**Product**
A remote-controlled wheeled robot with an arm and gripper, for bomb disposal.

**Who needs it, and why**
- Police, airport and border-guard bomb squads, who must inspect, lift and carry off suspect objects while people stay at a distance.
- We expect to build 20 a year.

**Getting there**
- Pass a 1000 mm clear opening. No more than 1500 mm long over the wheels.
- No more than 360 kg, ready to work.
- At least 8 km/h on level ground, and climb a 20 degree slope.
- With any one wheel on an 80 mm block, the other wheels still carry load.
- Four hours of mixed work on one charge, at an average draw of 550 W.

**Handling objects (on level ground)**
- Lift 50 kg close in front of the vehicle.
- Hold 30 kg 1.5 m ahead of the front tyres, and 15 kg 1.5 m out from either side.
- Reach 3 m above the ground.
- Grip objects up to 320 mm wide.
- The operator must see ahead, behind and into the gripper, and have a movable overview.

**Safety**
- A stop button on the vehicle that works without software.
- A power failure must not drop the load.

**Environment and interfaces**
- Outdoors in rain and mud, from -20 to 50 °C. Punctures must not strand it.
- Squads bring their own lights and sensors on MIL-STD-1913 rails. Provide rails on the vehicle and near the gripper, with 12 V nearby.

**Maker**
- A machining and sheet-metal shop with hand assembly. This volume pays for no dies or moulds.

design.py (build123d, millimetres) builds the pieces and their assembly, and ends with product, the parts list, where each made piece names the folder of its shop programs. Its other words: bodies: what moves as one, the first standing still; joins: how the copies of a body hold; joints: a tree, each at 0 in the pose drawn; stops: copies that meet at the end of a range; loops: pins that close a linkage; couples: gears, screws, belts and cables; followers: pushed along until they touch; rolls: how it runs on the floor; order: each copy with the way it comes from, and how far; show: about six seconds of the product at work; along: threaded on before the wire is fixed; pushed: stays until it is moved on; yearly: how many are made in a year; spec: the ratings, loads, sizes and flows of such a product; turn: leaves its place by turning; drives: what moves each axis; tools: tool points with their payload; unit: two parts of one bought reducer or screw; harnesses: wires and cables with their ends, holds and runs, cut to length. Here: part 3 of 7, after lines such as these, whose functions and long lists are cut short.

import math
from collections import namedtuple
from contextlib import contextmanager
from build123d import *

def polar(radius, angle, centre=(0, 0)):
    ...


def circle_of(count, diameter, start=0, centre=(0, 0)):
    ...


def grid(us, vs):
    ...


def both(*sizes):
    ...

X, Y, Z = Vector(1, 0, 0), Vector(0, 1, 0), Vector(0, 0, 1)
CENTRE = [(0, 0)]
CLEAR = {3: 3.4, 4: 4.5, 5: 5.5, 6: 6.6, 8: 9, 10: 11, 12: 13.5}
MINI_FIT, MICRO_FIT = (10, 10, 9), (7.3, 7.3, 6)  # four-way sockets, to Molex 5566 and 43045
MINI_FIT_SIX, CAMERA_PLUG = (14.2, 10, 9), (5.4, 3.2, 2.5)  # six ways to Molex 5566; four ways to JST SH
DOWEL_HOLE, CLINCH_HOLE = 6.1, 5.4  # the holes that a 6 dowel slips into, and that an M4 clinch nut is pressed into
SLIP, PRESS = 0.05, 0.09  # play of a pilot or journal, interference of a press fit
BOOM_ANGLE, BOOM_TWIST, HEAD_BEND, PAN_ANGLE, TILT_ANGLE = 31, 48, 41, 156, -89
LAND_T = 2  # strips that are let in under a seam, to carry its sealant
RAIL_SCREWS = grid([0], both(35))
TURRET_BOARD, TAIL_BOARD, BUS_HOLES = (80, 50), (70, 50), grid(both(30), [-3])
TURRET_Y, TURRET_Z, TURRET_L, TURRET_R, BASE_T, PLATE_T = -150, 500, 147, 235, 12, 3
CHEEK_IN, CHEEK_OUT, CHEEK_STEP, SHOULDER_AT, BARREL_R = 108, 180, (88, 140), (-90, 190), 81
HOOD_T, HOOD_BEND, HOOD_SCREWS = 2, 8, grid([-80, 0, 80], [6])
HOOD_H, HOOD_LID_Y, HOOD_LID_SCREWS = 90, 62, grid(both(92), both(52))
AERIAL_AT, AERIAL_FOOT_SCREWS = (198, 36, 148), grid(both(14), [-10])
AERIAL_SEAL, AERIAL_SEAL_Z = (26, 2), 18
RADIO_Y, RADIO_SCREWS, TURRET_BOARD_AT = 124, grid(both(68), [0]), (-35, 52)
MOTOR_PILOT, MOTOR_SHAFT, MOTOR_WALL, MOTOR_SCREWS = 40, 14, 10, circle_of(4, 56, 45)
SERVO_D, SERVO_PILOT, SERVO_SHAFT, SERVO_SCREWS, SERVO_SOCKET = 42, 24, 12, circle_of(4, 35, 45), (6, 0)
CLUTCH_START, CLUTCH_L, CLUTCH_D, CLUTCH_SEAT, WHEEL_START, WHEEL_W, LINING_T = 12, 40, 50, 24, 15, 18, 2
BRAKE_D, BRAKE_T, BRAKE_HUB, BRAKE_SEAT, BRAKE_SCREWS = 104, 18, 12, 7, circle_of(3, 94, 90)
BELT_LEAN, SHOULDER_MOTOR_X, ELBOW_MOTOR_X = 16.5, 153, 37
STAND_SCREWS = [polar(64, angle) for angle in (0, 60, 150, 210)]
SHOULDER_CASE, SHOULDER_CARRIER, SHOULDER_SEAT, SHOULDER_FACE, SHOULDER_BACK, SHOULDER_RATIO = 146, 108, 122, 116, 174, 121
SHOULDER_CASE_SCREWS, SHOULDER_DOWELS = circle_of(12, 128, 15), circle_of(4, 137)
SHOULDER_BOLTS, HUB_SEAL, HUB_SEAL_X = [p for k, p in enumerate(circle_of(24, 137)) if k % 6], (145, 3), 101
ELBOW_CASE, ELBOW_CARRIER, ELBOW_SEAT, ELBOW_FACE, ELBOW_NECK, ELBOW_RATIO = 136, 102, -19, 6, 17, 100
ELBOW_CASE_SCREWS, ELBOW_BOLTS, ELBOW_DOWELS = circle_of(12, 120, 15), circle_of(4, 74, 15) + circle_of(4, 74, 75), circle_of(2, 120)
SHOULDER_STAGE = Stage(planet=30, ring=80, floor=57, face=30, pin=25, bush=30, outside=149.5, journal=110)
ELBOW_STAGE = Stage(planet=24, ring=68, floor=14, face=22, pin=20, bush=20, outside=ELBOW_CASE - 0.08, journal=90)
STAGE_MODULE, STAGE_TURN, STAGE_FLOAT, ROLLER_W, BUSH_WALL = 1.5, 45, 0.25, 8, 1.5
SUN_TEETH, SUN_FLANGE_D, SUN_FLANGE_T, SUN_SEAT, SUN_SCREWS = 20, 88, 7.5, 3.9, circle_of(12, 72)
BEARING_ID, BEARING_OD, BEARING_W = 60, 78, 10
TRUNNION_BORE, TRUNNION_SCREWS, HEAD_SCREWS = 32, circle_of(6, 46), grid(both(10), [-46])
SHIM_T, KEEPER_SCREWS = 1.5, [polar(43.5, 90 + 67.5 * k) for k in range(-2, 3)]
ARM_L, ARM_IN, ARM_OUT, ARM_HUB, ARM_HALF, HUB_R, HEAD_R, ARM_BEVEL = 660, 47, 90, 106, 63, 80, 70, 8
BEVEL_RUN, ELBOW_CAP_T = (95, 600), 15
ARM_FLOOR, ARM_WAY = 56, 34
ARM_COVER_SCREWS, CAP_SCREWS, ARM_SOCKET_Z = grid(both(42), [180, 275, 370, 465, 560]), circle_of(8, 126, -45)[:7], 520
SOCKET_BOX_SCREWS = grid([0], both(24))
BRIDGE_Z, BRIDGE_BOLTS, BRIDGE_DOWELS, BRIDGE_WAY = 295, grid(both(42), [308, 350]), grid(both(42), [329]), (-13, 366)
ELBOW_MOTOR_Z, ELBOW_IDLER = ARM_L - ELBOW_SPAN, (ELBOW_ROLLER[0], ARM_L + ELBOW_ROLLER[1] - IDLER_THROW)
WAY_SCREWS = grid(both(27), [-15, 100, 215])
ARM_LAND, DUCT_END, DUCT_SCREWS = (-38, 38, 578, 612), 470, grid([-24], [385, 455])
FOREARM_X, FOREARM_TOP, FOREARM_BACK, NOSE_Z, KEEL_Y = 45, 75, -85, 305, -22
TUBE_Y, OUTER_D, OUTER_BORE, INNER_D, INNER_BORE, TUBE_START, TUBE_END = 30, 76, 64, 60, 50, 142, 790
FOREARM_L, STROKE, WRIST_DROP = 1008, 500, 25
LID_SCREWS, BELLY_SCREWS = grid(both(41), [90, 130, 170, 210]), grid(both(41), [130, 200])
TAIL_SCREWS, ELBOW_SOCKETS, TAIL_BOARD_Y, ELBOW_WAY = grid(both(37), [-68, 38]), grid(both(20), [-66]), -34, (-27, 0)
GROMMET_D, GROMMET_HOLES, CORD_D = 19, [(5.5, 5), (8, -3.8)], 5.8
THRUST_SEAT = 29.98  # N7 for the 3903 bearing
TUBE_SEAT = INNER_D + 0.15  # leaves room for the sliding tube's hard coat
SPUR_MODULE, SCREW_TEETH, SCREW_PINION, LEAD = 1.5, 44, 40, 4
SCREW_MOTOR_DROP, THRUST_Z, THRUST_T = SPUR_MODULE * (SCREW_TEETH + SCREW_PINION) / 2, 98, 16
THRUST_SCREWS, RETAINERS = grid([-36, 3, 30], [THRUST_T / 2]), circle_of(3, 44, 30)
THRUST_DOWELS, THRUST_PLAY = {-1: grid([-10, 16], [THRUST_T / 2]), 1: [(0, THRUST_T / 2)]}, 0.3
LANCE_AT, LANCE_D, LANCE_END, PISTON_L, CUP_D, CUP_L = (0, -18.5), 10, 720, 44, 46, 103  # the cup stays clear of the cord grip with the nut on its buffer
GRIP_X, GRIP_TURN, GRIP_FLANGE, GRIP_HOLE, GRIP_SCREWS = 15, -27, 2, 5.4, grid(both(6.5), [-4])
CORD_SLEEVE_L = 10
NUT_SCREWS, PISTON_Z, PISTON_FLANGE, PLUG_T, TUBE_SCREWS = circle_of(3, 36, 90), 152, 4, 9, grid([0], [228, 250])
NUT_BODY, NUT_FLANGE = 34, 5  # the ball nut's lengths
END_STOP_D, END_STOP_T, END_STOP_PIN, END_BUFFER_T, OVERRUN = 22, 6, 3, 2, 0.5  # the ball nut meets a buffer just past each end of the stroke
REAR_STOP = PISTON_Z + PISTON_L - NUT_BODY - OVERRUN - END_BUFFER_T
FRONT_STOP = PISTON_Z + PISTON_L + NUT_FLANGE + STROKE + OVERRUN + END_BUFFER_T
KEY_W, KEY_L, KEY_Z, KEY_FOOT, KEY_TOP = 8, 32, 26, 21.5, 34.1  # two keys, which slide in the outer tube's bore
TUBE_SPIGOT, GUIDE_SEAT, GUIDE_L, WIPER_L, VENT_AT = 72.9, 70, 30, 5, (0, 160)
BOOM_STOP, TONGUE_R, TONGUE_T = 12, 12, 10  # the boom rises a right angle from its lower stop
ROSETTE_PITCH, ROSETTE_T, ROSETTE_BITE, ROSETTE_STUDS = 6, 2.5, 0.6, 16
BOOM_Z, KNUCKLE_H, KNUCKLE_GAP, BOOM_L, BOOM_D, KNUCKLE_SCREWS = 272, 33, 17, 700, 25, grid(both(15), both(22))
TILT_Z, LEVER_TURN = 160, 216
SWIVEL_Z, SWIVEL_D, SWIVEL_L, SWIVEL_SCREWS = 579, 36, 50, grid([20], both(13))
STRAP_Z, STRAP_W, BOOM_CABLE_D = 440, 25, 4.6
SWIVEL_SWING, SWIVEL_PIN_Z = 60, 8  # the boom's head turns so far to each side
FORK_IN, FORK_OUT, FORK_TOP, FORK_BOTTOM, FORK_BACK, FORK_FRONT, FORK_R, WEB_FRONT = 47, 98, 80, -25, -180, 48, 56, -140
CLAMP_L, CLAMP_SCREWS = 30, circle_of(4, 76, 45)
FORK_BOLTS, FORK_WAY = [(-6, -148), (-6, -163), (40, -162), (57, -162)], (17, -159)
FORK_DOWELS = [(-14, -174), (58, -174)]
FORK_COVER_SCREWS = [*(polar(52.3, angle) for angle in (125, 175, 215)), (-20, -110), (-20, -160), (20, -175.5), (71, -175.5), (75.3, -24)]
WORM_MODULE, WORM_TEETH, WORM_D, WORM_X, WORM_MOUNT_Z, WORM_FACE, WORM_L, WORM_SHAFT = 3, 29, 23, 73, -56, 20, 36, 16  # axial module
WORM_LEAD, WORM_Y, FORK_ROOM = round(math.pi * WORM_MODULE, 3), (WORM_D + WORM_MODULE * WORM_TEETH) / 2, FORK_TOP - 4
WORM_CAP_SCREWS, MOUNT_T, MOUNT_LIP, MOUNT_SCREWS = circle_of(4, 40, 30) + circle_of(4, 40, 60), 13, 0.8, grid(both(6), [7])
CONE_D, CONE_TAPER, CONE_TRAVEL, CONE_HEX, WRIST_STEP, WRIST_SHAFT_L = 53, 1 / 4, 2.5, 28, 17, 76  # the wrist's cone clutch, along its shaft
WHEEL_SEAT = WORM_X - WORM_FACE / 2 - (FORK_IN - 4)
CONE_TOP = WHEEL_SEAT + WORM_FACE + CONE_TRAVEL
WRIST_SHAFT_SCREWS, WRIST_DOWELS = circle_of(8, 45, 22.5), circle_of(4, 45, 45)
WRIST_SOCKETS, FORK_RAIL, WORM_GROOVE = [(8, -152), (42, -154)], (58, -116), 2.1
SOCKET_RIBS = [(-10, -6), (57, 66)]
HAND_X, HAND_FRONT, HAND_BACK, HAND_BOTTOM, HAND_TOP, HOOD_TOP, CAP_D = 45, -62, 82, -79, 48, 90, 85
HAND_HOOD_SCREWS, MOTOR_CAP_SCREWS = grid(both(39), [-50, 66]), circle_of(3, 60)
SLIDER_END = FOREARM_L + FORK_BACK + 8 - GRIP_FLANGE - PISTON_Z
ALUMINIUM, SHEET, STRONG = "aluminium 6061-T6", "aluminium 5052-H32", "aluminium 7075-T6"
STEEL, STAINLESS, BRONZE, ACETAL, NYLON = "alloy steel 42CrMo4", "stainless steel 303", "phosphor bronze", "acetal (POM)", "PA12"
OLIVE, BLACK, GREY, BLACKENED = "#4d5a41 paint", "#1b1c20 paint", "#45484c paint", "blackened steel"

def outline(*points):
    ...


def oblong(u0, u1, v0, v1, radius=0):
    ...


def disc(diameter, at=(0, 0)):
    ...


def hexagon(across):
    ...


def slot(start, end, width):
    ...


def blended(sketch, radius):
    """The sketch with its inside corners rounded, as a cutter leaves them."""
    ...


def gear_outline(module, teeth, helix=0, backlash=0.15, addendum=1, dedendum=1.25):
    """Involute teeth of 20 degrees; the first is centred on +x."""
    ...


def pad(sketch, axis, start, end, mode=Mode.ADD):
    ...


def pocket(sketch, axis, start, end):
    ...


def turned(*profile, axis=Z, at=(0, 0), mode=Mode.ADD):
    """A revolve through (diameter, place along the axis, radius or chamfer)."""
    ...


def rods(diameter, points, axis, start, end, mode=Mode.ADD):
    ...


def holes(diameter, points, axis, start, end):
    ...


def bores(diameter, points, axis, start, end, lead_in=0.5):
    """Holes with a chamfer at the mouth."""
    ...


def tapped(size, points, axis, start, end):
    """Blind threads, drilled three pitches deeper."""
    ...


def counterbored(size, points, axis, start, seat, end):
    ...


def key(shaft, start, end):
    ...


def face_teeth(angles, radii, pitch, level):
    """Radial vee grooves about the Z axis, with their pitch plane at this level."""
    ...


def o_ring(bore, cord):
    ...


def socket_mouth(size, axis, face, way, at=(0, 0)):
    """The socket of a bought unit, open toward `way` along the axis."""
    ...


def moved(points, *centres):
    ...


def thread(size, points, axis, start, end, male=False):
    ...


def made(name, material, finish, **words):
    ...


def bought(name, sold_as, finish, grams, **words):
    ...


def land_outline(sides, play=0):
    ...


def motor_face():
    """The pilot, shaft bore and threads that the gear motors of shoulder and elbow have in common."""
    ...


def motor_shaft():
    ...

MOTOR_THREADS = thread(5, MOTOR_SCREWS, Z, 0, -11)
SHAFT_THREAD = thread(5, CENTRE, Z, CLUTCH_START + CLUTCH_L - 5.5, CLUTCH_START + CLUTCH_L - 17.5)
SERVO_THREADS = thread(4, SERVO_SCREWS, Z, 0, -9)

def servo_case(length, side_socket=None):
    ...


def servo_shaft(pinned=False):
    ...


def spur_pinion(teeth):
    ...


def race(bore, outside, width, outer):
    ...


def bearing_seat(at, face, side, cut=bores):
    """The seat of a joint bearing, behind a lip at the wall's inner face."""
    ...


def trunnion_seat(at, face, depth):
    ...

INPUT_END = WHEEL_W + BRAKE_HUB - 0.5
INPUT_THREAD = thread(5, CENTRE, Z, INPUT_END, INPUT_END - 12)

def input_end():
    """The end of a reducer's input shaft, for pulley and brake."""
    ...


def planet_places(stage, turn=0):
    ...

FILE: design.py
@made("Hood lid", SHEET, OLIVE)
def make_hood_lid():
    with BuildPart() as lid:
        pad(oblong(-102, 102, -62, 62, 8), Z, 0, HOOD_T)
        holes(5, HOOD_LID_SCREWS, Z, 0, HOOD_T)
    return lid.part


@made("Aerial foot", ALUMINIUM, "aluminium")
def make_aerial_foot():
    back = CHEEK_OUT - AERIAL_AT[0]
    with BuildPart() as foot:
        pad(oblong(back, 13, -22, 22, 2), Z, -20, 0)
        holes(12, CENTRE, Z, -20, 0)
        counterbored(5, AERIAL_FOOT_SCREWS, X, 13, back + 15, back)
    return foot.part


@bought("Aerial", "whip antenna on a spring foot, M12 stud, with coaxial lead", BLACK, 260, threads=thread(12, CENTRE, Z, 0, -20, True))
def make_aerial():
    coils = [p for k in range(7) for p in ((26, 118 + 7 * k), (36, 120 + 7 * k), (36, 123 + 7 * k))]
    with BuildPart() as aerial:
        turned((0, -20), (12, -20), (12, 0), (26, 0), *coils, (19, 168), (19, 205), (15, 208), (14, 265), (11, 268), (7, 440, -2), (0, 440))
    return aerial.part


@bought("Aerial seal", "O-ring 26x2, EPDM 70", "black rubber", 0.3, material="rubber EPDM")
def make_aerial_seal():
    return o_ring(*AERIAL_SEAL)


@bought("Radio", "radio modem with four-input video encoder and CAN gateway, 12 V 15 W, two SMA ports", "aluminium", 450)
def make_radio():
    with BuildPart() as radio:
        pad(oblong(-60, 60, -19, 19, 4), Z, 0, 56)
        pad(oblong(-75, 75, -19, 19, 4), Z, 0, 3)
        holes(CLEAR[4], RADIO_SCREWS, Z, 0, 3)
        rods(8, grid(both(50), [44]), Y, -19, -22)
    return radio.part


SHOULDER_MOTOR = "brushless servo gear motor 48 V 420 W with CAN controller, brake output, encoder and planetary gearbox 4:1"
# Through the output stage, 4:1 at an efficiency of 0.93, the charted lift asks 327 N m of the reducer, rated torque 376 and the peak 511, at 6.7 rpm
SHOULDER_REDUCER = f"sealed cycloidal reducer {SHOULDER_RATIO}:1 with main bearings, 400 N m at 7 rpm (320 at 15 rpm), start and stop 800"


@bought("Shoulder motor", SHOULDER_MOTOR, GREY, 3800, threads=MOTOR_THREADS)
def make_shoulder_motor():
    with BuildPart() as motor:
        turned((0, -205), (70, -205, -3), (70, -72), (66, -70), (70, -68), (70, 0, -1), (0, 0))
        socket_mouth(MINI_FIT, Z, -205, -1)
        socket_mouth(MICRO_FIT, X, 35, 1, (0, -80))
        motor_face()
    return motor.part


@bought("Shoulder motor shaft", SHOULDER_MOTOR, "steel", 200, material="steel", threads=SHAFT_THREAD)
def make_shoulder_motor_shaft():
    return motor_shaft()


def reducer_case(outside, carrier, start, end):
    bore = carrier + 0.1
    turned((outside, start, -1), (outside, end, -0.5), (bore, end), (bore, end - 12), (bore + 4, end - 12), (bore + 4, start + 8), (bore, start + 8), (bore, start), axis=X)


def reducer_carrier(carrier, start, end, near, far):
    return [(carrier, near, -0.5), (carrier, start + 8.03), (carrier + 4, start + 8.03), (carrier + 4, end - 12.03), (carrier, end - 12.03), (carrier, far, -0.5)]


@bought("Shoulder reducer case", SHOULDER_REDUCER, BLACKENED, 2400, material="steel", threads=thread(5, STAND_SCREWS, X, SHOULDER_BACK, SHOULDER_BACK - 12))
def make_shoulder_reducer_case():
    with BuildPart() as case:
        reducer_case(SHOULDER_CASE, SHOULDER_CARRIER, SHOULDER_SEAT, SHOULDER_BACK)
        counterbored(8, SHOULDER_CASE_SCREWS, X, SHOULDER_BACK, SHOULDER_BACK - 10, SHOULDER_SEAT)
        holes(5, STAND_SCREWS, X, SHOULDER_BACK, SHOULDER_BACK - 12)
    return case.part


@bought("Shoulder reducer output", SHOULDER_REDUCER, "steel", 3000, material="steel", threads=thread(6, SUN_SCREWS, X, SHOULDER_FACE, SHOULDER_FACE + 9))
def make_shoulder_reducer_output():
    front, recess = SHOULDER_FACE - 2, SUN_FLANGE_D + SLIP
    with BuildPart() as carrier:
        turned((0, SHOULDER_FACE), (recess, SHOULDER_FACE), (recess, front, -0.5), *reducer_carrier(SHOULDER_CARRIER, SHOULDER_SEAT, SHOULDER_BACK, front, SHOULDER_BACK),
               (26.1, SHOULDER_BACK), (26.1, SHOULDER_FACE + 4), (0, SHOULDER_FACE + 4), axis=X)
        holes(6, SUN_SCREWS, X, SHOULDER_FACE, SHOULDER_FACE + 9)
    return carrier.part


@bought("Shoulder reducer input", SHOULDER_REDUCER, "steel", 300, material="steel", threads=INPUT_THREAD)
def make_shoulder_reducer_input():
    with BuildPart() as shaft:
        input_end()
        rods(26, CENTRE, Z, 0, SHOULDER_FACE + 4.1 - SHOULDER_MOTOR_X - CLUTCH_START - WHEEL_START)
        key(MOTOR_SHAFT, 1, INPUT_END - 1)
    return shaft.part


# ======== Lower arm
def arm_beam(side, floor):
    inner, outer, head = side * ARM_IN, side * ARM_OUT, (0, ARM_L)
    with BuildPart(mode=Mode.PRIVATE) as beam:
        pad(blended(oblong(-ARM_HALF, ARM_HALF, 0, ARM_L) + disc(2 * HUB_R) + disc(2 * HEAD_R, head), 40), X, inner, outer)
        chamfer(beam.faces().sort_by(Axis.X)[0 if side > 0 else -1].edges(), 5)
        rods(2 * HUB_R, CENTRE, X, outer, side * ARM_HUB)
        depth = ARM_BEVEL + 1
        for y in both(ARM_HALF + 1):  # the outer bevels run out before hub and head
            pocket(outline((outer, y - depth), (outer, y + depth), (outer - side * depth, y)), Z, *BEVEL_RUN)
            for z in BEVEL_RUN:
                turned((0, outer), (2 * depth, outer), (0, outer - side * depth), axis=X, at=(y, z), mode=Mode.SUBTRACT)
        pocket(oblong(-ARM_WAY, ARM_WAY, 178, ARM_L, 14) + disc(112, head), X, outer, side * floor)
        pocket(land_outline(ARM_LAND, 0.2), X, outer, outer - side * LAND_T)
        tapped(5, ARM_COVER_SCREWS + moved(CAP_SCREWS, head), X, outer, outer - side * 12)
        counterbored(6, BRIDGE_BOLTS, X, outer, inner + side * 28, inner)
        holes(DOWEL_HOLE, BRIDGE_DOWELS, X, inner, inner + side * 10)
        holes(9, [BRIDGE_WAY], X, inner, side * floor)
    return beam.part


@made("Left arm beam", ALUMINIUM, OLIVE)
def make_left_arm_beam():  # takes the shoulder's torque, and houses the elbow's belt
    head, floor = (0, ARM_L), SHOULDER_STAGE.floor
    with BuildPart() as beam:
        add(arm_beam(1, ARM_FLOOR))
        bores(SHOULDER_STAGE.outside + 0.13, CENTRE, X, ARM_HUB, floor, 1)
        holes(126.5, CENTRE, X, floor, floor - SHIM_T)
        counterbored(6, SHOULDER_BOLTS, X, ARM_IN, ARM_IN + 3.5, floor)
        holes(8.1, SHOULDER_DOWELS, X, floor, floor - 7)
        holes(2.5, [(0, 181)], X, ARM_IN, ARM_FLOOR)  # drains the belt's pocket
        holes(3, DUCT_SCREWS, X, ARM_IN, ARM_FLOOR)
        holes(CLUTCH_D + 4, [(0, ELBOW_MOTOR_Z)], X, ARM_IN, ARM_FLOOR)
        bores(ELBOW_CARRIER + SLIP, [head], X, ARM_IN, ARM_IN + 2)
        holes(26, [head], X, ARM_IN, ARM_FLOOR)
        holes(10.1, moved(planet_places(ELBOW_STAGE, STAGE_TURN), head), X, ARM_IN, ARM_FLOOR)
        holes(6, [ELBOW_IDLER], X, ARM_IN, ARM_FLOOR)
        holes(CLEAR[8], moved(ELBOW_BOLTS, head), X, ARM_IN, ARM_FLOOR)
        holes(4, moved(BRAKE_SCREWS, head), X, ARM_IN, ARM_FLOOR)
    return beam.part


@made("Right arm beam", ALUMINIUM, OLIVE)
def make_right_arm_beam():  # carries the harness from the shoulder to the elbow
    head, floor = (0, ARM_L), ARM_IN + 2 + BEARING_W
    with BuildPart() as beam:
        add(arm_beam(-1, floor))
        pocket(oblong(-20, 20, -22, 220, 14), X, -ARM_IN, -82)
        trunnion_seat((0, 0), ARM_HUB, 24)
        tapped(5, TRUNNION_SCREWS, X, 2 - ARM_HUB, 13 - ARM_HUB)
        tapped(4, WAY_SCREWS, X, -ARM_IN, -ARM_IN - 7.5)
        holes(30, [(0, ELBOW_MOTOR_Z)], X, -ARM_IN, -floor)
        bearing_seat(head, ARM_IN, -1)
        tapped(3, moved(HEAD_SCREWS + KEEPER_SCREWS, head), X, -floor, 7.5 - floor)
    return beam.part


@made("Cable way cover", SHEET, OLIVE)
def make_cable_way_cover():
    with BuildPart() as cover:
        pad(oblong(-34, 34, -30, 228, 8), X, 0, 2)
        holes(CLEAR[4], WAY_SCREWS, X, 0, 2)
    return cover.part


@made("Arm land", SHEET, "aluminium")
def make_arm_land():  # bridges the beam's pocket where cover and elbow cap meet
    with BuildPart() as land:
        pad(land_outline(ARM_LAND) - disc(112, (0, ARM_L)), X, 0, LAND_T)
    return land.part


@made("Wire duct", NYLON, "white plastic")
def make_wire_duct():  # covers the wires to brake and socket where they pass under the elbow's belt
    y, start = BRIDGE_WAY
    with BuildPart() as duct:
        pad(outline((0, start - 6), (15, start - 6, 6), (15, start + 16), (7.4, start + 32), (7.4, DUCT_END), (0, DUCT_END)), Y, y - 6, y + 6)
        for screw in DUCT_SCREWS:
            pad(slot(screw, (y, screw[1]), 9), X, 0, 3)
        pocket(outline((0, start - 4.7), (13.7, start - 4.7, 4.7), (13.7, start + 15.7), (6.1, start + 31.7), (6.1, DUCT_END), (0, DUCT_END)), Y, y - 4.7, y + 4.7)
        holes(CLEAR[3], DUCT_SCREWS, X, 0, 3)
    return duct.part


def arm_cover(with_socket):
    with BuildPart() as cover:
        pad(oblong(-51, 51, 165, 602, 6) - disc(2 * HEAD_R + 1, (0, ARM_L)), X, 0, 4)
        holes(CLEAR[5], ARM_COVER_SCREWS, X, 0, 4)
        if with_socket:
            holes(18, [(0, ARM_SOCKET_Z)], X, 0, 4)
            holes(4, moved(SOCKET_BOX_SCREWS, (0, ARM_SOCKET_Z)), X, 0, 4)
    return cover.part


@made("Left arm cover", SHEET, OLIVE)
def make_left_arm_cover():
    return arm_cover(True)


@made("Right arm cover", SHEET, OLIVE)
def make_right_arm_cover():
    return arm_cover(False)


@made("Socket guard", ALUMINIUM, OLIVE)
def make_socket_guard():
    with BuildPart() as guard:
        pad(oblong(-24, 24, -34, 34, 6), Z, 0, 22)
        pocket(oblong(-17, 17, -40, 40), Z, 22, 6)
        holes(16, CENTRE, Z, 0, 6)
        holes(CLEAR[4], SOCKET_BOX_SCREWS, Z, 0, 6)
    return guard.part


@made("Elbow cap", ALUMINIUM, OLIVE)
def make_elbow_cap():
    with BuildPart() as cap:
        turned((0, ELBOW_CAP_T), (2 * HEAD_R, ELBOW_CAP_T, 2), (2 * HEAD_R, 0), (112, 0), (112, ELBOW_CAP_T - 3), (0, ELBOW_CAP_T - 3))
        holes(CLEAR[5], CAP_SCREWS, Z, 0, ELBOW_CAP_T)
    return cap.part


@made("Arm bridge", ALUMINIUM, OLIVE)
def make_arm_bridge():
    shaft, wall = (0, ELBOW_MOTOR_Z), ELBOW_MOTOR_X
    with BuildPart() as bridge:
        pad(oblong(-ARM_IN, ARM_IN, BRIDGE_Z, 412) - disc(88, (0, 419)), Y, -55, 55)
        pocket(oblong(-31, 31, BRIDGE_Z - 20, ELBOW_MOTOR_Z + 31, 11), X, -ARM_IN, wall)
        holes(MOTOR_PILOT + SLIP, [shaft], X, wall, ARM_IN)
        counterbored(5, moved(MOTOR_SCREWS, shaft), X, ARM_IN, wall + 4.5, wall)
        holes(9, [BRIDGE_WAY], X, -ARM_IN, ARM_IN)
        for side in (1, -1):
            tapped(6, BRIDGE_BOLTS, X, side * ARM_IN, side * (ARM_IN - 14))
            holes(6, BRIDGE_DOWELS, X, side * ARM_IN, side * (ARM_IN - 10))
    return bridge.part


ELBOW_MOTOR = "brushless servo gear motor 48 V 350 W with CAN controller, brake output, encoder and right-angle bevel gearbox 3:1"
# Its case turns with the ring, so the output stage gives 4.4:1, at 0.94: the charted lift asks 172 N m of the reducer, rated torque 218 and the peak 314
ELBOW_REDUCER = f"flat strain wave gear unit size 40, {ELBOW_RATIO}:1, with output bearing and through input shaft, 260 N m mean, repeated peak 398"


@bought("Elbow motor", ELBOW_MOTOR, OLIVE, 4800, threads=MOTOR_THREADS + thread(4, moved(MOTOR_CAP_SCREWS, (0, -ELBOW_MOTOR_X)), Y, -340, -330))
def make_elbow_motor():
    axis = (0, -ELBOW_MOTOR_X)
    with BuildPart() as motor:
        pad(outline((-30, -40), (30, -40), (30, 30, 11), (-30, 30, 11)), Z, -72, 0)
        turned((0, -34), (84, -34, -2), (84, -340), (0, -340), axis=Y, at=axis)
        holes(4, moved(MOTOR_CAP_SCREWS, axis), Y, -340, -330)
        socket_mouth(MINI_FIT_SIX, Z, -72, -1)
        motor_face()
    return motor.part


@bought("Elbow motor shaft", ELBOW_MOTOR, "steel", 200, material="steel", threads=SHAFT_THREAD)
def make_elbow_motor_shaft():
    return motor_shaft()


@made("Motor cap", ALUMINIUM, BLACK)
def make_motor_cap():  # one over the elbow motor's end, one over the slip ring
    with BuildPart() as cap:
        turned((0, 33), (CAP_D, 33, -1.5), (CAP_D, 0), (48, 0), (48, 29), (0, 29))
        counterbored(4, MOTOR_CAP_SCREWS, Z, 33, 18, 0)
    return cap.part

@bought("Elbow reducer case", ELBOW_REDUCER, BLACKENED, 1500, material="steel")
def make_elbow_reducer_case():
    front = ELBOW_STAGE.floor
    with BuildPart() as case:
        reducer_case(ELBOW_CASE, ELBOW_CARRIER, ELBOW_SEAT, front)
        rods(ELBOW_CARRIER + 2, CENTRE, X, ELBOW_SEAT, ELBOW_SEAT + 1)
        holes(CLEAR[6], ELBOW_CASE_SCREWS, X, front, ELBOW_SEAT)
        holes(8 + SLIP, ELBOW_DOWELS, X, ELBOW_SEAT, ELBOW_SEAT + 10)
        holes(8 + SLIP, ELBOW_DOWELS, X, front, front - 10)
    return case.part


@bought("Elbow reducer output", ELBOW_REDUCER, "steel", 1080, material="steel", threads=thread(6, SUN_SCREWS, X, ELBOW_FACE, ELBOW_FACE - 9))
def make_elbow_reducer_output():
    front, back, recess = ELBOW_STAGE.floor, ELBOW_SEAT + 2, SUN_FLANGE_D + SLIP
    with BuildPart() as carrier:
        turned((26.1, back), *reducer_carrier(ELBOW_CARRIER, ELBOW_SEAT, front, back, front), (recess, front, -0.5), (recess, ELBOW_FACE),
               (ELBOW_NECK + 0.1, ELBOW_FACE), (ELBOW_NECK + 0.1, 0), (26.1, 0), axis=X)
        holes(6, SUN_SCREWS, X, ELBOW_FACE, ELBOW_FACE - 9)
    return carrier.part


def input_key(mode=Mode.ADD):
    pad(oblong(MOTOR_SHAFT / 2 - 3, MOTOR_SHAFT / 2 + 2, -2.5, 2.5), Z, 2, 27, mode)


@bought("Elbow reducer input", ELBOW_REDUCER, "steel", 220, material="steel", threads=INPUT_THREAD)
def make_elbow_reducer_input():
    middle = -ELBOW_MOTOR_X - CLUTCH_START - WHEEL_START
    with BuildPart() as shaft:
        input_end()
        turned((0, 0), (ELBOW_NECK, 0, -0.3), (ELBOW_NECK, middle - 0.1), (26, middle - 0.1), (26, middle + ELBOW_SEAT + 1.1), (0, middle + ELBOW_SEAT + 1.1))
        input_key(Mode.SUBTRACT)
    return shaft.part


@bought("Input key", "parallel key DIN 6885 B 5x5x25", "steel", 5, material="steel")
def make_input_key():  # it goes in once sun and bearing are over the shaft
    with BuildPart() as bar:
        input_key()
    return bar.part


# ======== Forearm
@made("Elbow housing", ALUMINIUM, OLIVE)
def make_elbow_housing():
    top, nose = FOREARM_TOP, (0, TUBE_Y)
    chin = TUBE_Y - FOREARM_X
    with BuildPart() as housing:
        pad(outline((top, FOREARM_BACK), (top, 262), (KEEL_Y, 262), (KEEL_Y, 82), (-top, 82), (-top, FOREARM_BACK)), X, -FOREARM_X, FOREARM_X)
        pad(outline((-FOREARM_X, chin, FOREARM_X), (FOREARM_X, chin, FOREARM_X), (FOREARM_X, top, 20), (-FOREARM_X, top, 20)), Z, 262, NOSE_Z)
        pocket(oblong(-37, 37, 82, 215, 11), Y, top, KEEL_Y)
        bores(OUTER_D - 3, [nose], Z, NOSE_Z, 200, 1)
        bores(ELBOW_CASE + SLIP, CENTRE, X, FOREARM_X, ELBOW_SEAT, 1)
        holes(ELBOW_CARRIER + 2, CENTRE, X, ELBOW_SEAT, -34)
        tapped(6, ELBOW_CASE_SCREWS, X, ELBOW_SEAT, ELBOW_SEAT - 15)
        holes(8, ELBOW_DOWELS, X, ELBOW_SEAT, ELBOW_SEAT - 13)
        trunnion_seat((0, 0), FOREARM_X, 11)
        holes(5, TRUNNION_SCREWS, X, -FOREARM_X, -34)
        holes(15, [ELBOW_WAY], Z, FOREARM_BACK, 90)
        holes(GROMMET_D, [ELBOW_WAY], Z, FOREARM_BACK, FOREARM_BACK + 15)
        pocket(oblong(-35, 35, 49, 67, 6.5), Z, FOREARM_BACK, -55)
        holes(16, ELBOW_SOCKETS, Y, top, 67)
        holes(12, TUBE_SCREWS, Y, KEEL_Y, TUBE_Y)
        tapped(4, LID_SCREWS, Y, top, top - 9)
        tapped(4, BELLY_SCREWS, Y, KEEL_Y, KEEL_Y + 9)
        tapped(5, moved(KNUCKLE_SCREWS, (0, BOOM_Z)), Y, top, top - 7)
        tapped(4, TAIL_SCREWS, Z, FOREARM_BACK, FOREARM_BACK + 10)
        tapped(3, moved([(u, -v) for u, v in BUS_HOLES], (0, TAIL_BOARD_Y)), Z, FOREARM_BACK, FOREARM_BACK + 7)
        counterbored(4, moved(THRUST_SCREWS, (TUBE_Y, THRUST_Z)), X, -FOREARM_X, -41, -37)
        for side, points in THRUST_DOWELS.items():
            holes(6, moved(points, (TUBE_Y, THRUST_Z)), X, side * FOREARM_X, side * 37)
    return housing.part


@bought("Grommet", "split rubber cable grommet 19, for two cables", "black rubber", 2, material="rubber EPDM")
def make_grommet():
    with BuildPart() as grommet:
        turned((0, -2), (GROMMET_D + 2, -2), (GROMMET_D + 2, 0), (GROMMET_D + 0.1, 0), (GROMMET_D + 0.1, 10), (0, 10))
        for across, y in GROMMET_HOLES:
            holes(across, [(0, y)], Z, -2, 10)
    return grommet.part


@made("Forearm lid", SHEET, OLIVE)
def make_forearm_lid():
    with BuildPart() as lid:
        pad(oblong(-FOREARM_X - 1, FOREARM_X + 1, 74, 223, 4), Y, 0, PLATE_T)
        holes(CLEAR[4], LID_SCREWS, Y, 0, PLATE_T)
    return lid.part


def belly_body(inset):
    half, keel = FOREARM_X - inset, inset - FOREARM_TOP
    with BuildPart(mode=Mode.PRIVATE) as body:
        pad(outline((KEEL_Y + 30, 70), (keel, 70), (keel, 190 - inset / 3, 60 - inset), (KEEL_Y + 30, 303 - 1.7 * inset)), X, -half, half)
        flanks = body.edges().group_by(Axis.X)
        fillet([e for e in flanks[0] + flanks[-1] if e.center().Z > 71 and e.center().Y < KEEL_Y + 29], 18 - inset)
        pad(oblong(-100, KEEL_Y, 82.3, 300), X, -50, 50, Mode.INTERSECT)
    return body.part


@made("Belly cover", NYLON, OLIVE)
def make_belly_cover():
    with BuildPart() as cover:
        add(belly_body(0))
        add(belly_body(3), mode=Mode.SUBTRACT)
        for x, z in BELLY_SCREWS:
            pad(slot((x, z), (1.2 * x, z), 14), Y, KEEL_Y, -FOREARM_TOP)
        add(belly_body(0), mode=Mode.INTERSECT)
        for x, z in BELLY_SCREWS:
            pocket(slot((x, z), (1.2 * x, z), 8.5), Y, KEEL_Y - 5, -FOREARM_TOP)
        holes(CLEAR[4], BELLY_SCREWS, Y, KEEL_Y, KEEL_Y - 5)
        holes(16, [VENT_AT], Y, -FOREARM_TOP, KEEL_Y)
    return cover.part


@bought("Breather", "snap-in membrane vent plug 16 with gasket, IP67", "black plastic", 2, material="PA6")
def make_breather():  # the telescope breathes through it
    with BuildPart() as vent:
        turned((0, 2), (20, 2, 1), (20, 0), (15.6, 0), (15.6, -3.1), (17.2, -3.1), (17.2, -4), (15.2, -7), (14, -7), (14, 0), (0, 0))
        pocket(oblong(-9, 9, -1, 1) + oblong(-1, 1, -9, 9), Z, 0, -7)
    return vent.part


@made("Tail cover", NYLON, OLIVE)
def make_tail_cover():
    with BuildPart() as cover:
        pad(outline((-FOREARM_TOP, 0), (104, 0), (104, -52, 8), (20, -58, 300), (-FOREARM_TOP, -52, 14)), X, -FOREARM_X, FOREARM_X)
        flanks = cover.edges().group_by(Axis.X)
        fillet([e for e in flanks[0] + flanks[-1] if e.center().Z < -1], 5)
        pocket(outline((-71, 0), (70, 0), (70, -4), (100, -4), (100, -48, 5), (20, -54, 300), (-71, -48, 10)), X, -41, 41)
        rods(12, TAIL_SCREWS, Z, 0, -46)
        counterbored(4, TAIL_SCREWS, Z, -60, -17, 0)
    return cover.part


@made("Outer tube", ALUMINIUM, OLIVE)
def make_outer_tube():  # honed cylinder tube; its bore is hard anodised and greased
    length, seat, step = TUBE_END - TUBE_START, NOSE_Z - TUBE_START, TUBE_END - TUBE_START - GUIDE_L - WIPER_L
    with BuildPart() as tube:
        turned((OUTER_BORE, 0, -1), (TUBE_SPIGOT, 0, -0.5), (TUBE_SPIGOT, seat), (OUTER_D, seat), (OUTER_D, length, -1), (GUIDE_SEAT, length, -0.5), (GUIDE_SEAT, step), (OUTER_BORE, step, -1))
        pocket(oblong(-KEY_TOP - 0.2, KEY_TOP + 0.2, -KEY_W / 2 - 0.1, KEY_W / 2 + 0.1), Z, 0, step)  # keyways
        holes(8.6, moved(TUBE_SCREWS, (0, -TUBE_START)), Y, 0, -OUTER_D)
        holes(CLEAR[4], [(0, PLUG_T / 2)], Y, 0, OUTER_D)
    return tube.part


@bought("Tube screw", "set screw ISO 4028 M12x16 with short dog point, thread lock", BLACKENED, 9, material="steel", threads=thread(12, CENTRE, Z, 13, 0, True))
def make_tube_screw():  # its dog holds and clocks the outer tube, its shoulder takes up the play
    with BuildPart() as screw:
        turned((0, -3), (8.5, -3, -0.3), (8.5, 0), (12, 0, -0.8), (12, 13, -0.8), (0, 13))
        hexagon_socket(6, 13, 5)
    return screw.part


@made("Guide bush", BRONZE, "bronze")
def make_guide_bush():  # greased
    with BuildPart() as bush:
        turned((INNER_D + 0.25, -GUIDE_L, -0.5), (GUIDE_SEAT + PRESS, -GUIDE_L, -0.5), (GUIDE_SEAT + PRESS, 0), (INNER_D + 0.25, 0, -0.5))
    return bush.part


@bought("Wiper", "metal-cased rod wiper 60x70x5/7, NBR lip", "black rubber", 14, material="rubber NBR")
def make_wiper():
    with BuildPart() as wiper:
        turned((62, 0), (GUIDE_SEAT + PRESS, 0, -0.4), (GUIDE_SEAT + PRESS, WIPER_L), (64, WIPER_L), (61, 7), (INNER_D - 0.04, 7), (INNER_D - 0.04, 6.4), (62, 3))
    return wiper.part


def key_outline(play=0):
    return slot((0, KEY_Z - (KEY_L - KEY_W) / 2), (0, KEY_Z + (KEY_L - KEY_W) / 2), KEY_W + play)


def key_seats():
    for side in (1, -1):
        pocket(key_outline(SLIP), X, side * KEY_TOP, side * KEY_FOOT)


@made("Guide key", BRONZE, "bronze")
def make_guide_key():  # locks guide ring, sliding tube and piston together, and keeps them from turning
    with BuildPart() as guide:
        pad(key_outline(), X, KEY_FOOT, KEY_TOP)
        holes(CLEAR[3], [(0, KEY_Z)], X, KEY_FOOT, KEY_TOP)
        holes(5.8, [(0, KEY_Z)], X, KEY_TOP, KEY_TOP - 3.5)
    return guide.part


@made("Sliding tube", STRONG, "aluminium")
def make_sliding_tube():
    with BuildPart() as tube:
        turned((INNER_BORE, PISTON_FLANGE, -0.5), (INNER_D, PISTON_FLANGE, -0.5), (INNER_D, SLIDER_END, -1), (INNER_BORE, SLIDER_END, -1))
        key_seats()
    return tube.part


@made("Guide ring", BRONZE, "bronze")
def make_guide_ring():  # sits on the sliding tube itself, so that no joint takes the tilting load
    with BuildPart() as ring:
        turned((TUBE_SEAT, PISTON_FLANGE), (OUTER_BORE - 0.25, PISTON_FLANGE, -0.5), (OUTER_BORE - 0.25, PISTON_L + 4, -0.5), (TUBE_SEAT, PISTON_L + 4, -0.5))
        key_seats()
    return ring.part


@made("Guide piston", STRONG, "aluminium")
def make_guide_piston():  # carries the ball nut
    with BuildPart() as piston:
        turned((24, 0, -0.5), (OUTER_BORE - 1, 0, -1), (OUTER_BORE - 1, PISTON_FLANGE), (INNER_BORE - 0.3, PISTON_FLANGE), (INNER_BORE - 0.3, PISTON_L, -0.5), (24, PISTON_L))
        holes(LANCE_D + 0.8, [LANCE_AT], Z, 0, PISTON_L)
        tapped(4, NUT_SCREWS, Z, PISTON_L, PISTON_L - 9)
        key_seats()
        holes(3, [(0, KEY_Z)], X, -KEY_FOOT, KEY_FOOT)
    return piston.part


LEAD_SCREW = "rolled ball screw set 12x4 with flanged nut, 4 kN dynamic"


@bought("Lead screw", LEAD_SCREW, "steel", 480, material="steel")
def make_lead_screw():
    rear, front, end = (z - THRUST_Z for z in (REAR_STOP, FRONT_STOP, LANCE_END))
    with BuildPart() as screw:
        turned((0, 8), (10, 8, -0.5), (10, rear), (12, rear), (12, front), (10, front), (10, end, -0.5), (0, end))
        holes(4, [(0, 25)], Y, -6, 6)
        holes(END_STOP_PIN, [(0, rear - END_STOP_T / 2), (0, front + END_STOP_T / 2)], Y, -6, 6)
    return screw.part


@bought("Lead nut", LEAD_SCREW, "steel", 130, material="steel")
def make_lead_nut():
    with BuildPart() as nut:
        turned((12.1, -NUT_BODY), (24 - SLIP, -NUT_BODY, -0.5), (24 - SLIP, 0), (46, 0), (46, NUT_FLANGE), (12.1, NUT_FLANGE))
        holes(CLEAR[4], NUT_SCREWS, Z, 0, NUT_FLANGE)
        holes(LANCE_D + 2, [LANCE_AT], Z, 0, NUT_FLANGE)
    return nut.part


@made("Stop collar", STEEL, BLACKENED)
def make_stop_collar():  # pinned to the screw at each end of its thread, it stops the ball nut
    with BuildPart() as collar:
        turned((0, 0), (END_STOP_D, 0, -0.5), (END_STOP_D, END_STOP_T, -0.5), (0, END_STOP_T))
        bores(10, CENTRE, Z, 0, END_STOP_T, 0.3)
        holes(END_STOP_PIN, [(0, END_STOP_T / 2)], Y, -END_STOP_D / 2, END_STOP_D / 2)
    return collar.part


@bought("Stop buffer", "polyurethane buffer washer 12.2x21x2, 90 Shore A", "black rubber", 0.6, material="TPU")
def make_stop_buffer():  # bonded to the stop collar
    with BuildPart() as buffer:
        pad(disc(21) - disc(12.2), Z, -END_BUFFER_T, 0)
    return buffer.part


@made("Cable lance", "stainless steel 304", "stainless steel")
def make_cable_lance():  # takes the harness past the screw; its tip is knurled for the steady
    with BuildPart() as lance:
        pad(disc(LANCE_D) - disc(LANCE_D - 2), Z, 0, LANCE_END - TUBE_START)
    return lance.part


@bought("Cord sleeve", "strain-relief sleeve 8x5.4x10, slit", "black rubber", 1, material="rubber CR")
def make_cord_sleeve():  # squeezed into the lance's tip, it grips the cord's rear tail; the steady shuts it in
    with BuildPart() as sleeve:
        pad(disc(LANCE_D - 1.7) - disc(GRIP_HOLE), Z, -CORD_SLEEVE_L, 0)
    return sleeve.part


@made("Lance holder", ALUMINIUM, "aluminium")
def make_lance_holder():  # closes the outer tube
    with BuildPart() as holder:
        turned((22, 0), (OUTER_BORE - 0.15, 0, -0.5), (OUTER_BORE - 0.15, PLUG_T, -0.5), (22, PLUG_T))
        holes(LANCE_D + 0.1, [LANCE_AT], Z, 0, PLUG_T)
        tapped(4, [(0, PLUG_T / 2)], Y, OUTER_BORE / 2, OUTER_BORE / 2 - 10)
    return holder.part


@made("Screw steady", ACETAL, "white plastic")
def make_screw_steady():  # rides in the sliding tube, carries the tips of screw and lance, and stows the coiled cord in its cup
    outside = INNER_BORE - 0.4
    with BuildPart() as steady:
        turned((10.2, -9.5, -0.5), (outside, -9.5), (outside, CUP_L), (outside - 0.8, CUP_L), (CUP_D, CUP_L - 20), (CUP_D, 6), (0, 6), (0, 3.5), (10.2, 3.5))
        bores(LANCE_D - 0.1, [LANCE_AT], Z, -9.5, 0)
        holes(CORD_D + 0.1, [LANCE_AT], Z, 0, 6)
    return steady.part


@made("Cord grip", ALUMINIUM, "aluminium")
def make_cord_grip():  # its flange is shut in between the sliding tube and the fork; the tube breathes past its flat
    with BuildPart() as grip:
        turned((0, -8), (INNER_BORE - 0.2, -8, -0.5), (INNER_BORE - 0.2, 0), (INNER_D - 0.5, 0), (INNER_D - 0.5, GRIP_FLANGE, -0.3), (0, GRIP_FLANGE))
        pocket(oblong(GRIP_X, 40, -30, 30) + disc(GRIP_HOLE, (GRIP_X, 0)), Z, -8, GRIP_FLANGE)
        tapped(3, GRIP_SCREWS, X, GRIP_X, GRIP_X - 7.5)
    return grip.part


@made("Cord clamp", ALUMINIUM, "aluminium")
def make_cord_clamp():  # squeezes the jacket of the spiral cord's front tail by 0.4
    with BuildPart() as clamp:
        pad(oblong(GRIP_X, GRIP_X + 5, -10.5, 10.5) - disc(GRIP_HOLE, (GRIP_X, 0)), Z, -8, 0)
        holes(CLEAR[3], GRIP_SCREWS, X, GRIP_X, GRIP_X + 5)
    return clamp.part


@made("Thrust plate", ALUMINIUM, "aluminium")
def make_thrust_plate():  # it seats on the housing's right wall; three dowels line it up with the tube, and take the thrust
    motor, free = (0, -SCREW_MOTOR_DROP), 37 - THRUST_PLAY
    with BuildPart() as plate:
        pad(outline((-37, 42, 3), (free, 42, 3), (free, -52, 3), (22, -88, 12), (-22, -88, 12), (-37, -52, 3)), Z, 0, THRUST_T)
        bores(THRUST_SEAT, CENTRE, Z, THRUST_T, THRUST_T - 10)
        holes(26, CENTRE, Z, 0, THRUST_T)
        holes(5, RETAINERS, Z, 0, THRUST_T)
        bores(SERVO_PILOT + SLIP, [motor], Z, THRUST_T, THRUST_T - 3)
        holes(17, [motor], Z, 0, THRUST_T)
        counterbored(4, moved(SERVO_SCREWS, motor), Z, 0, THRUST_T - 9, THRUST_T)
        pocket(oblong(-50, -24, -31, -17, 6.5), Z, 0, THRUST_T)
        tapped(4, THRUST_SCREWS, X, -37, -27)
        for side, points in THRUST_DOWELS.items():
            holes(6 + SLIP, points, X, side * 37, side * 28)
    return plate.part


@made("Screw gear", STEEL, BLACKENED)
def make_screw_gear():
    with BuildPart() as gear:
        pad(gear_outline(SPUR_MODULE, SCREW_TEETH), Z, -11, -2)
        turned((0, -2), (21, -2), (21, 6), (17, 6), (17, THRUST_T), (16.2, THRUST_T), (16.2, THRUST_T + 1.1), (17, THRUST_T + 1.1), (17, 32, -0.5), (0, 32))
        bores(10, CENTRE, Z, 32, -12)
        holes(4, [(0, 25)], Y, -10, 10)
    return gear.part


@made("Screw pinion", STEEL, BLACKENED)
def make_screw_pinion():
    return spur_pinion(SCREW_PINION)


SCREW_BEARING = "double-row angular contact ball bearing 3903-2RS, 17x30x10"


@bought("Screw bearing outer ring", SCREW_BEARING, "steel", 15, material="steel")
def make_screw_bearing_outer_ring():
    return race(17, 30, 10, True)


@bought("Screw bearing inner ring", SCREW_BEARING, "steel", 10, material="steel")
def make_screw_bearing_inner_ring():
    return race(17, 30, 10, False)


@bought("Circlip", "circlip DIN 471 17x1", BLACKENED, 1, material="spring steel", flexible=True)
def make_circlip():
    with BuildPart() as clip:
        pad(disc(21) - disc(16.2) - oblong(0, 12, -1.5, 1.5), Z, 0, 1)
    return clip.part


TELESCOPE_MOTOR = "brushless servo gear motor 48 V 150 W with CAN controller, multi-turn absolute encoder, planetary gearbox 8:1 and 3 N m brake (at the output)"


@bought("Telescope motor", TELESCOPE_MOTOR, GREY, 560, threads=SERVO_THREADS)
def make_telescope_motor():
    return servo_case(88)


@bought("Telescope motor shaft", TELESCOPE_MOTOR, "steel", 45, material="steel")
def make_telescope_motor_shaft():
    return servo_shaft()


# ======== Camera boom
EAR_FACE = -TONGUE_T / 2 - 2 * ROSETTE_T


@made("Boom knuckle", ALUMINIUM, BLACK)
def make_boom_knuckle():  # the lever's neck slides in the thin ear, and draws the tongue against the thick one
    pivot, far = (0, KNUCKLE_H), EAR_FACE + KNUCKLE_GAP
    with BuildPart() as knuckle:
        pad(outline((-15, 0), (15, 0), (15, KNUCKLE_H + 15, 15), (-15, KNUCKLE_H + 15, 15)), X, EAR_FACE - 10, far + 6)
        pocket(oblong(EAR_FACE, far, -20, 20), Z, KNUCKLE_H - TONGUE_R - 0.1, 60)
        pad(oblong(-22, 22, -29, 29, 7), Z, 0, 7)
        holes(CLEAR[5], KNUCKLE_SCREWS, Z, 0, 7)
        holes(8, [pivot], X, 0, -20)
        holes(4, circle_of(4, ROSETTE_STUDS, 0, pivot), X, 0, -20)
        holes(14.2, [pivot], X, 0, 20)
    return knuckle.part


BOOM_END_BLANK = [(0, -16), (34, -16), (34, 94), (32, 95), (BOOM_D + 1.1, 95), (BOOM_D + 0.1, 94.5), (BOOM_D + 0.1, 50), (0, 50)]


@made("Boom end", ALUMINIUM, BLACK)
def make_boom_end():
    half = TONGUE_T / 2
    with BuildPart() as end:
        turned(*BOOM_END_BLANK)
        for x in both(half + 10):
            pocket(oblong(x - 10, x + 10, -20, 20), Z, -16, 24)
        chin, heel = (polar(TONGUE_R * math.sqrt(2), angle + BOOM_STOP) for angle in (225, 315))
        pocket(oblong(-20, 20, -20, 24) - outline((*chin, TONGUE_R), heel, (heel[0], 16, 8), (21, 30), polar(46, 90 + BOOM_STOP, chin)), X, -half, half)
        holes(8.1, CENTRE, X, -half, half)
        holes(4, circle_of(4, ROSETTE_STUDS, BOOM_ANGLE % ROSETTE_PITCH), X, -half, half)
    return end.part


@bought("Rosette", "serrated locking plate 23, 60 teeth, with four studs, sintered stainless", "stainless steel", 8, material="stainless steel")
def make_rosette():  # under a hand-tight lever a pair holds 90 N m; the boom's weight asks 15
    with BuildPart() as plate:
        pad(disc(23) - disc(8.3), Z, 0, ROSETTE_T + ROSETTE_BITE / 2)
        holes(15, CENTRE, Z, ROSETTE_T + ROSETTE_BITE, ROSETTE_T - ROSETTE_BITE)
        face_teeth([angle + ROSETTE_PITCH / 4 for angle in range(0, 360, ROSETTE_PITCH)], (7, 12), ROSETTE_PITCH, ROSETTE_T)
        rods(4.03, circle_of(4, ROSETTE_STUDS), Z, 0, -5)
    return plate.part


def boom_pipe(reach):
    """From the swivel's middle to the floor of a boom end's socket, whose pin lies this far off."""
    pad(disc(BOOM_D) - disc(BOOM_D - 4), Z, 1, reach - 50)


@made("Boom tube", ALUMINIUM, BLACK)
def make_boom_tube():
    with BuildPart() as tube:
        boom_pipe(SWIVEL_Z)
    return tube.part


@made("Upper boom tube", ALUMINIUM, BLACK)
def make_upper_boom_tube():
    tip, swing = SWIVEL_D / 2 - 8, math.radians(SWIVEL_SWING)
    with BuildPart() as tube:
        boom_pipe(BOOM_L - SWIVEL_Z)
        # The collar's screw runs in this slot: it keeps the tube in, and ends its turn
        pocket(oblong(-BOOM_D, 2 * math.sin(swing) - tip * math.cos(swing), SWIVEL_PIN_Z - 2.2, SWIVEL_PIN_Z + 2.2), X, -BOOM_D, BOOM_D)
    return tube.part


@made("Swivel collar", ALUMINIUM, BLACK)
def make_swivel_collar():  # its lower half stays clamped; a wing screw frees the upper tube, to level the camera
    half = SWIVEL_L / 2
    with BuildPart() as collar:
        pad(blended(disc(SWIVEL_D) + oblong(-9, 9, 0, 28, 3), 6.5), Z, -half, half)
        for mouth in both(half):
            bores(BOOM_D + SLIP, CENTRE, Z, mouth, 0)
        pocket(oblong(-1, 1, 0, 40), Z, -half, half)
        pocket(disc(100, (0, 52)), Z, -1, 1)
        holes(CLEAR[5], SWIVEL_SCREWS, X, 0, 20)
        holes(11, SWIVEL_SCREWS, X, 8, 20)
        holes(5, SWIVEL_SCREWS, X, 0, -20)
        holes(4, [(0, SWIVEL_PIN_Z)], Y, 0, -SWIVEL_D)
    return collar.part


@bought("Cable strap", "hook-and-loop cable strap, 25 wide", "black plastic", 3, material="fabric")
def make_cable_strap():
    with BuildPart() as strap:
        for wall, mode in ((2, Mode.ADD), (0, Mode.SUBTRACT)):
            bight = slot((0, 0), (0, -(BOOM_D + BOOM_CABLE_D) / 2), BOOM_CABLE_D + 2 * wall)
            pad(disc(BOOM_D + 2 * wall) + bight, Z, -STRAP_W / 2, STRAP_W / 2, mode)
    return strap.part


@bought("Wing screw", "wing screw M5x16 with collar, stainless, black head", "black plastic", 8, threads=thread(5, CENTRE, Z, 0, -16, True))
def make_wing_screw():  # finger-tight it holds 20 N m; the camera's weight asks 2
    with BuildPart() as screw:
        turned((0, -16), (5, -16, -0.5), (5, 0), (10, 0), (10, 12), (0, 12))
        pad(outline((-5, 10), (5, 10), (13, 14, 2), (13, 22, 3), (-13, 22, 3), (-13, 14, 2)), Y, -2.5, 2.5)
    return screw.part


@bought("Clamp lever", "adjustable clamp lever M8x25 with long neck, stainless", "stainless steel", 80, material="stainless steel", threads=thread(8, CENTRE, Z, 0, -25, True))
def make_clamp_lever():
    with BuildPart() as lever:
        turned((0, -25), (8, -25, -0.6), (8, 0), (14, 0), (14, 16), (18, 17), (17, 35, -2), (0, 35))
        pad(outline((0, 22), (0, 33), (62, 49, 3), (64, 42, 3)), Y, -5, 5)
    return lever.part


PAN_TILT = "pan-tilt zoom camera with two LED lamps, geared servo motors and encoders, 12 V 14 W"


@bought("Camera base", PAN_TILT, GREY, 350, threads=thread(5, KNUCKLE_SCREWS, Z, 0, 8))
def make_camera_base():
    with BuildPart() as base:
        turned((0, 0), (62, 0, -1), (62, 10), (56, 13), (56, 52), (24.1, 52), (24.1, 25), (0, 25))
        holes(5, KNUCKLE_SCREWS, Z, 0, 8)
    return base.part


@bought("Camera yoke", PAN_TILT, "#34363b paint", 450)
def make_camera_yoke():
    with BuildPart() as yoke:
        pad(outline((-36, 52.1), (36, 52.1), (36, TILT_Z + 36, 36), (-36, TILT_Z + 36, 36)), X, 44, 74)
        chamfer(yoke.faces().sort_by(Axis.X)[-1].edges(), 4)
        pad(outline((-36, -36, 36), (44, -36), (44, 36), (-36, 36, 36)), Z, 52.1, 80)
        rods(24, CENTRE, Z, 25.1, 53)
        holes(24.1, [(0, TILT_Z)], X, 44, 66)
    return yoke.part


@bought("Camera head", PAN_TILT, GREY, 650)
def make_camera_head():
    with BuildPart() as head:
        turned((0, -72), (72, -72, 10), (72, 78, -1.5), (64, 78), (62, 74), (34, 74), (32, 76), (28, 76), (27, 73), (0, 75))
        turned((0, 25), (46, 25), (46, 43.9), (24, 43.9), (24, 65.9), (0, 65.9), axis=X)
        for x in both(16):
            turned((0, 0), (26, 0, 4), (26, 48, -1), (19, 48), (17, 45), (0, 48), at=(x, -43))
    return head.part


# ======== Wrist
def fork_outline():
    block = outline((FORK_TOP, FORK_BACK, 3), (FORK_TOP, FORK_FRONT, 6.5), (0, FORK_FRONT), (FORK_BOTTOM, 0), (FORK_BOTTOM, FORK_BACK, 3))
    return blended(block + disc(2 * FORK_R), 11)


def fork_cheek(side):
    inner, outer, floor = side * FORK_IN, side * FORK_OUT, side * (FORK_IN + 2 + BEARING_W)
    pad(fork_outline(), X, inner, outer)
    room = outline((-15, -171, 8.5), (FORK_ROOM, -171, 8.5), (FORK_ROOM, -38, 8.5), (FORK_ROOM - 5.5, -30, 6), (FORK_ROOM - 5.5, 28, 8.5), (-15, 28))
    pocket(room + disc(97), X, outer, floor)
    bearing_seat((0, 0), FORK_IN, side, holes)
    holes(CLEAR[6], FORK_BOLTS, X, inner, floor)
    holes(22, [FORK_WAY], X, inner, floor)
    holes(DOWEL_HOLE, FORK_DOWELS, X, inner, inner + side * 9)
    tapped(3, FORK_COVER_SCREWS, X, outer, outer - side * 7.5)


@made("Left fork cheek", ALUMINIUM, OLIVE)
def make_left_fork_cheek():  # houses the pitch motor and its worm
    worm = (WORM_X, WORM_Y)
    with BuildPart() as cheek:
        fork_cheek(1)
        pocket(oblong(WORM_Y - 17, FORK_ROOM, -154, WORM_MOUNT_Z + MOUNT_T + 9, 8.5), X, FORK_OUT, WORM_X - 22)
        pocket(oblong(WORM_Y - 25, 90, FORK_FRONT, 70), X, FORK_IN, FORK_OUT)
        bores(32, [worm], Z, FORK_FRONT, FORK_FRONT - 16)
        holes(29.4, [worm], Z, FORK_FRONT, -WORM_L / 2 - 2)
        tapped(3, moved(WORM_CAP_SCREWS, worm), Z, FORK_FRONT, FORK_FRONT - 7.5)
        holes(CLEAR[4], moved(MOUNT_SCREWS, (WORM_X, WORM_MOUNT_Z)), Y, FORK_TOP, 60)
    return cheek.part


@made("Right fork cheek", ALUMINIUM, OLIVE)
def make_right_fork_cheek():  # houses the pitch encoder and the harness
    floor = -FORK_IN - 2 - BEARING_W
    with BuildPart() as cheek:
        fork_cheek(-1)
        tapped(3, HEAD_SCREWS + KEEPER_SCREWS, X, floor, floor + 7.5)
    return cheek.part


@made("Left fork cover", ALUMINIUM, OLIVE)
def make_left_fork_cover():
    with BuildPart() as cover:
        pad(fork_outline(), X, 0, 4)
        rods(72, CENTRE, X, 4, 7)
        pad(outline((66, -50, 6), (22, -50, 6), (16, -88, 11), (-10, -112, 6), (-10, -169, 4), (66, -169, 4)), X, 4, 10)
        for low, high in SOCKET_RIBS:  # they guard the sockets
            pad(oblong(low, high, -165, -137, 1.5), X, 10, 24)
        bores(36.2, CENTRE, X, 0, 7, 1)
        pocket(oblong(44, 60, -98, -62, 4), X, 10, 7)
        pocket(oblong(22, 36, -112, -76, 4), X, 10, 8.5)
        holes(16, WRIST_SOCKETS, X, 0, 10)
        holes(CLEAR[3], FORK_COVER_SCREWS, X, 0, 4)
    return cover.part


@made("Right fork cover", SHEET, OLIVE)
def make_right_fork_cover():
    with BuildPart() as cover:
        pad(fork_outline(), X, 0, 4)
        holes(CLEAR[3], FORK_COVER_SCREWS, X, 0, 4)
        holes(4, moved(RAIL_SCREWS, FORK_RAIL), X, 0, 4)
    return cover.part


@made("Fork web", ALUMINIUM, OLIVE)
def make_fork_web():
    tube = (0, WRIST_DROP)
    with BuildPart() as web:
        pad(oblong(-FORK_IN, FORK_IN, FORK_BOTTOM + 3, FORK_TOP - 13), Z, FORK_BACK, WEB_FRONT)
        bores(TUBE_SEAT, [tube], Z, FORK_BACK, FORK_BACK + 8)
        holes(INNER_BORE - 2, [tube], Z, FORK_BACK, WEB_FRONT - 6)
        holes(22, [FORK_WAY], X, -FORK_IN, FORK_IN)
        tapped(6, moved(CLAMP_SCREWS, tube), Z, FORK_BACK, FORK_BACK + 12)
        for side in (1, -1):
            tapped(6, FORK_BOLTS, X, side * FORK_IN, side * (FORK_IN - 10))
            holes(6, FORK_DOWELS, X, side * FORK_IN, side * (FORK_IN - 9))
    return web.part


@made("Tube clamp", ALUMINIUM, BLACK)
def make_tube_clamp():
    screw = [(42, -CLAMP_L / 2)]
    with BuildPart() as clamp:
        pad(blended(disc(92) + oblong(-16, 16, 0, 52, 4), 7), Z, -CLAMP_L, 0)
        bores(INNER_D, CENTRE, Z, -CLAMP_L, 0)
        pocket(oblong(-1, 1, 0, 60), Z, -CLAMP_L, 0)
        holes(CLEAR[6], CLAMP_SCREWS, Z, -CLAMP_L, 0)
        counterbored(8, screw, X, 46, 12, 0)
        tapped(8, screw, X, -1, -16)
    return clamp.part


@made("Wrist shaft", STEEL, BLACKENED, threads=thread(24, CENTRE, Z, WRIST_SHAFT_L, WRIST_SHAFT_L - 18, True))
def make_wrist_shaft():  # its screws hold 240 N m by friction, and its four dowels 750
    flats = WHEEL_SEAT + WORM_FACE
    with BuildPart() as shaft:
        turned((0, 0), (BEARING_ID, 0, -0.5), (BEARING_ID, WRIST_STEP, -0.5), (CLUTCH_SEAT, WRIST_STEP), (CLUTCH_SEAT, WRIST_SHAFT_L, -1), (0, WRIST_SHAFT_L))
        pad(hexagon(CONE_HEX - SLIP), Z, WRIST_STEP, flats)
        counterbored(6, WRIST_SHAFT_SCREWS, Z, WRIST_STEP, WRIST_STEP - 6.5, 0)
        holes(6, WRIST_DOWELS, Z, 0, 8.5)
    return shaft.part


@made("Wheel shim", STEEL, BLACKENED)
def make_wheel_shim():  # faced to fit: the springs hold the worm wheel against it, in the worm's plane
    with BuildPart() as shim:
        turned((0, WRIST_STEP), (72, WRIST_STEP, -0.3), (72, WHEEL_SEAT, -0.3), (0, WHEEL_SEAT))
        pocket(hexagon(CONE_HEX), Z, WRIST_STEP, WHEEL_SEAT)
    return shim.part


@made("Clutch cone", STEEL, BLACKENED)
def make_clutch_cone():  # greased; it slides on the shaft's hexagon into the wheel, and has 2.5 left to bed in
    start = WHEEL_SEAT + CONE_TRAVEL
    small, large = (CONE_D + (z - WHEEL_SEAT) * CONE_TAPER for z in (start, CONE_TOP - CONE_TRAVEL))
    with BuildPart() as cone:
        turned((0, start), (small, start), (large, CONE_TOP - CONE_TRAVEL), (large, CONE_TOP, -0.3), (0, CONE_TOP))
        pocket(hexagon(CONE_HEX), Z, start, CONE_TOP)
    return cone.part


def worm_flank(radius, across, side, backlash=0.16):
    """Where the worm's thread, rolling through the wheel, leaves a flank at this radius and this far from the wheel's middle."""
    angles = []
    for turn in range(-30, 31):
        x, y = polar(radius, turn)
        above = math.hypot(WORM_Y - x, across) - WORM_D / 2
        edge = side * (WORM_LEAD / 4 + backlash / 2 - above * math.tan(math.radians(20))) + WORM_MODULE / 2 * math.atan2(across, WORM_Y - x)
        if above < 1.21 * WORM_MODULE:
            angles.append(turn + math.degrees((edge - y) / (WORM_Y - WORM_D / 2)))
    return (*polar(radius, side * max(side * angle for angle in angles)), across)


def worm_gap(across):
    root, rim = WORM_Y - math.sqrt((WORM_D / 2 + 1.2 * WORM_MODULE) ** 2 - across ** 2), WORM_Y - 7
    left, right = ([worm_flank(root + (rim - root) * k / 4, across, side) for k in range(5)] for side in (1, -1))
    return Face(Wire([Edge.make_spline(left), Edge.make_line(left[-1], right[-1]), Edge.make_spline(right[::-1]), Edge.make_line(right[0], left[0])]))


# 170 N m are 3.9 kN on two teeth in line contact: 470 MPa on the flanks after DIN 3996, of 520 that this bronze bears
@bought("Worm wheel", "throated worm wheel, module 3, 29 teeth, centres 55, centrifugally cast bronze CuSn12Ni, with taper bore", "bronze", 700, material="bronze")
def make_worm_wheel():
    half = WORM_FACE / 2
    with BuildPart() as wheel:
        turned((CONE_D, -half), (95, -half), (95, half), (CONE_D + WORM_FACE * CONE_TAPER, half))
        Torus(WORM_Y, WORM_D / 2 - WORM_MODULE, mode=Mode.SUBTRACT)
        gap = loft([worm_gap(k * (half + 0.2) / 2) for k in range(-2, 3)], mode=Mode.PRIVATE)
        with PolarLocations(0, WORM_TEETH):
            add(gap, mode=Mode.SUBTRACT)
    return wheel.part
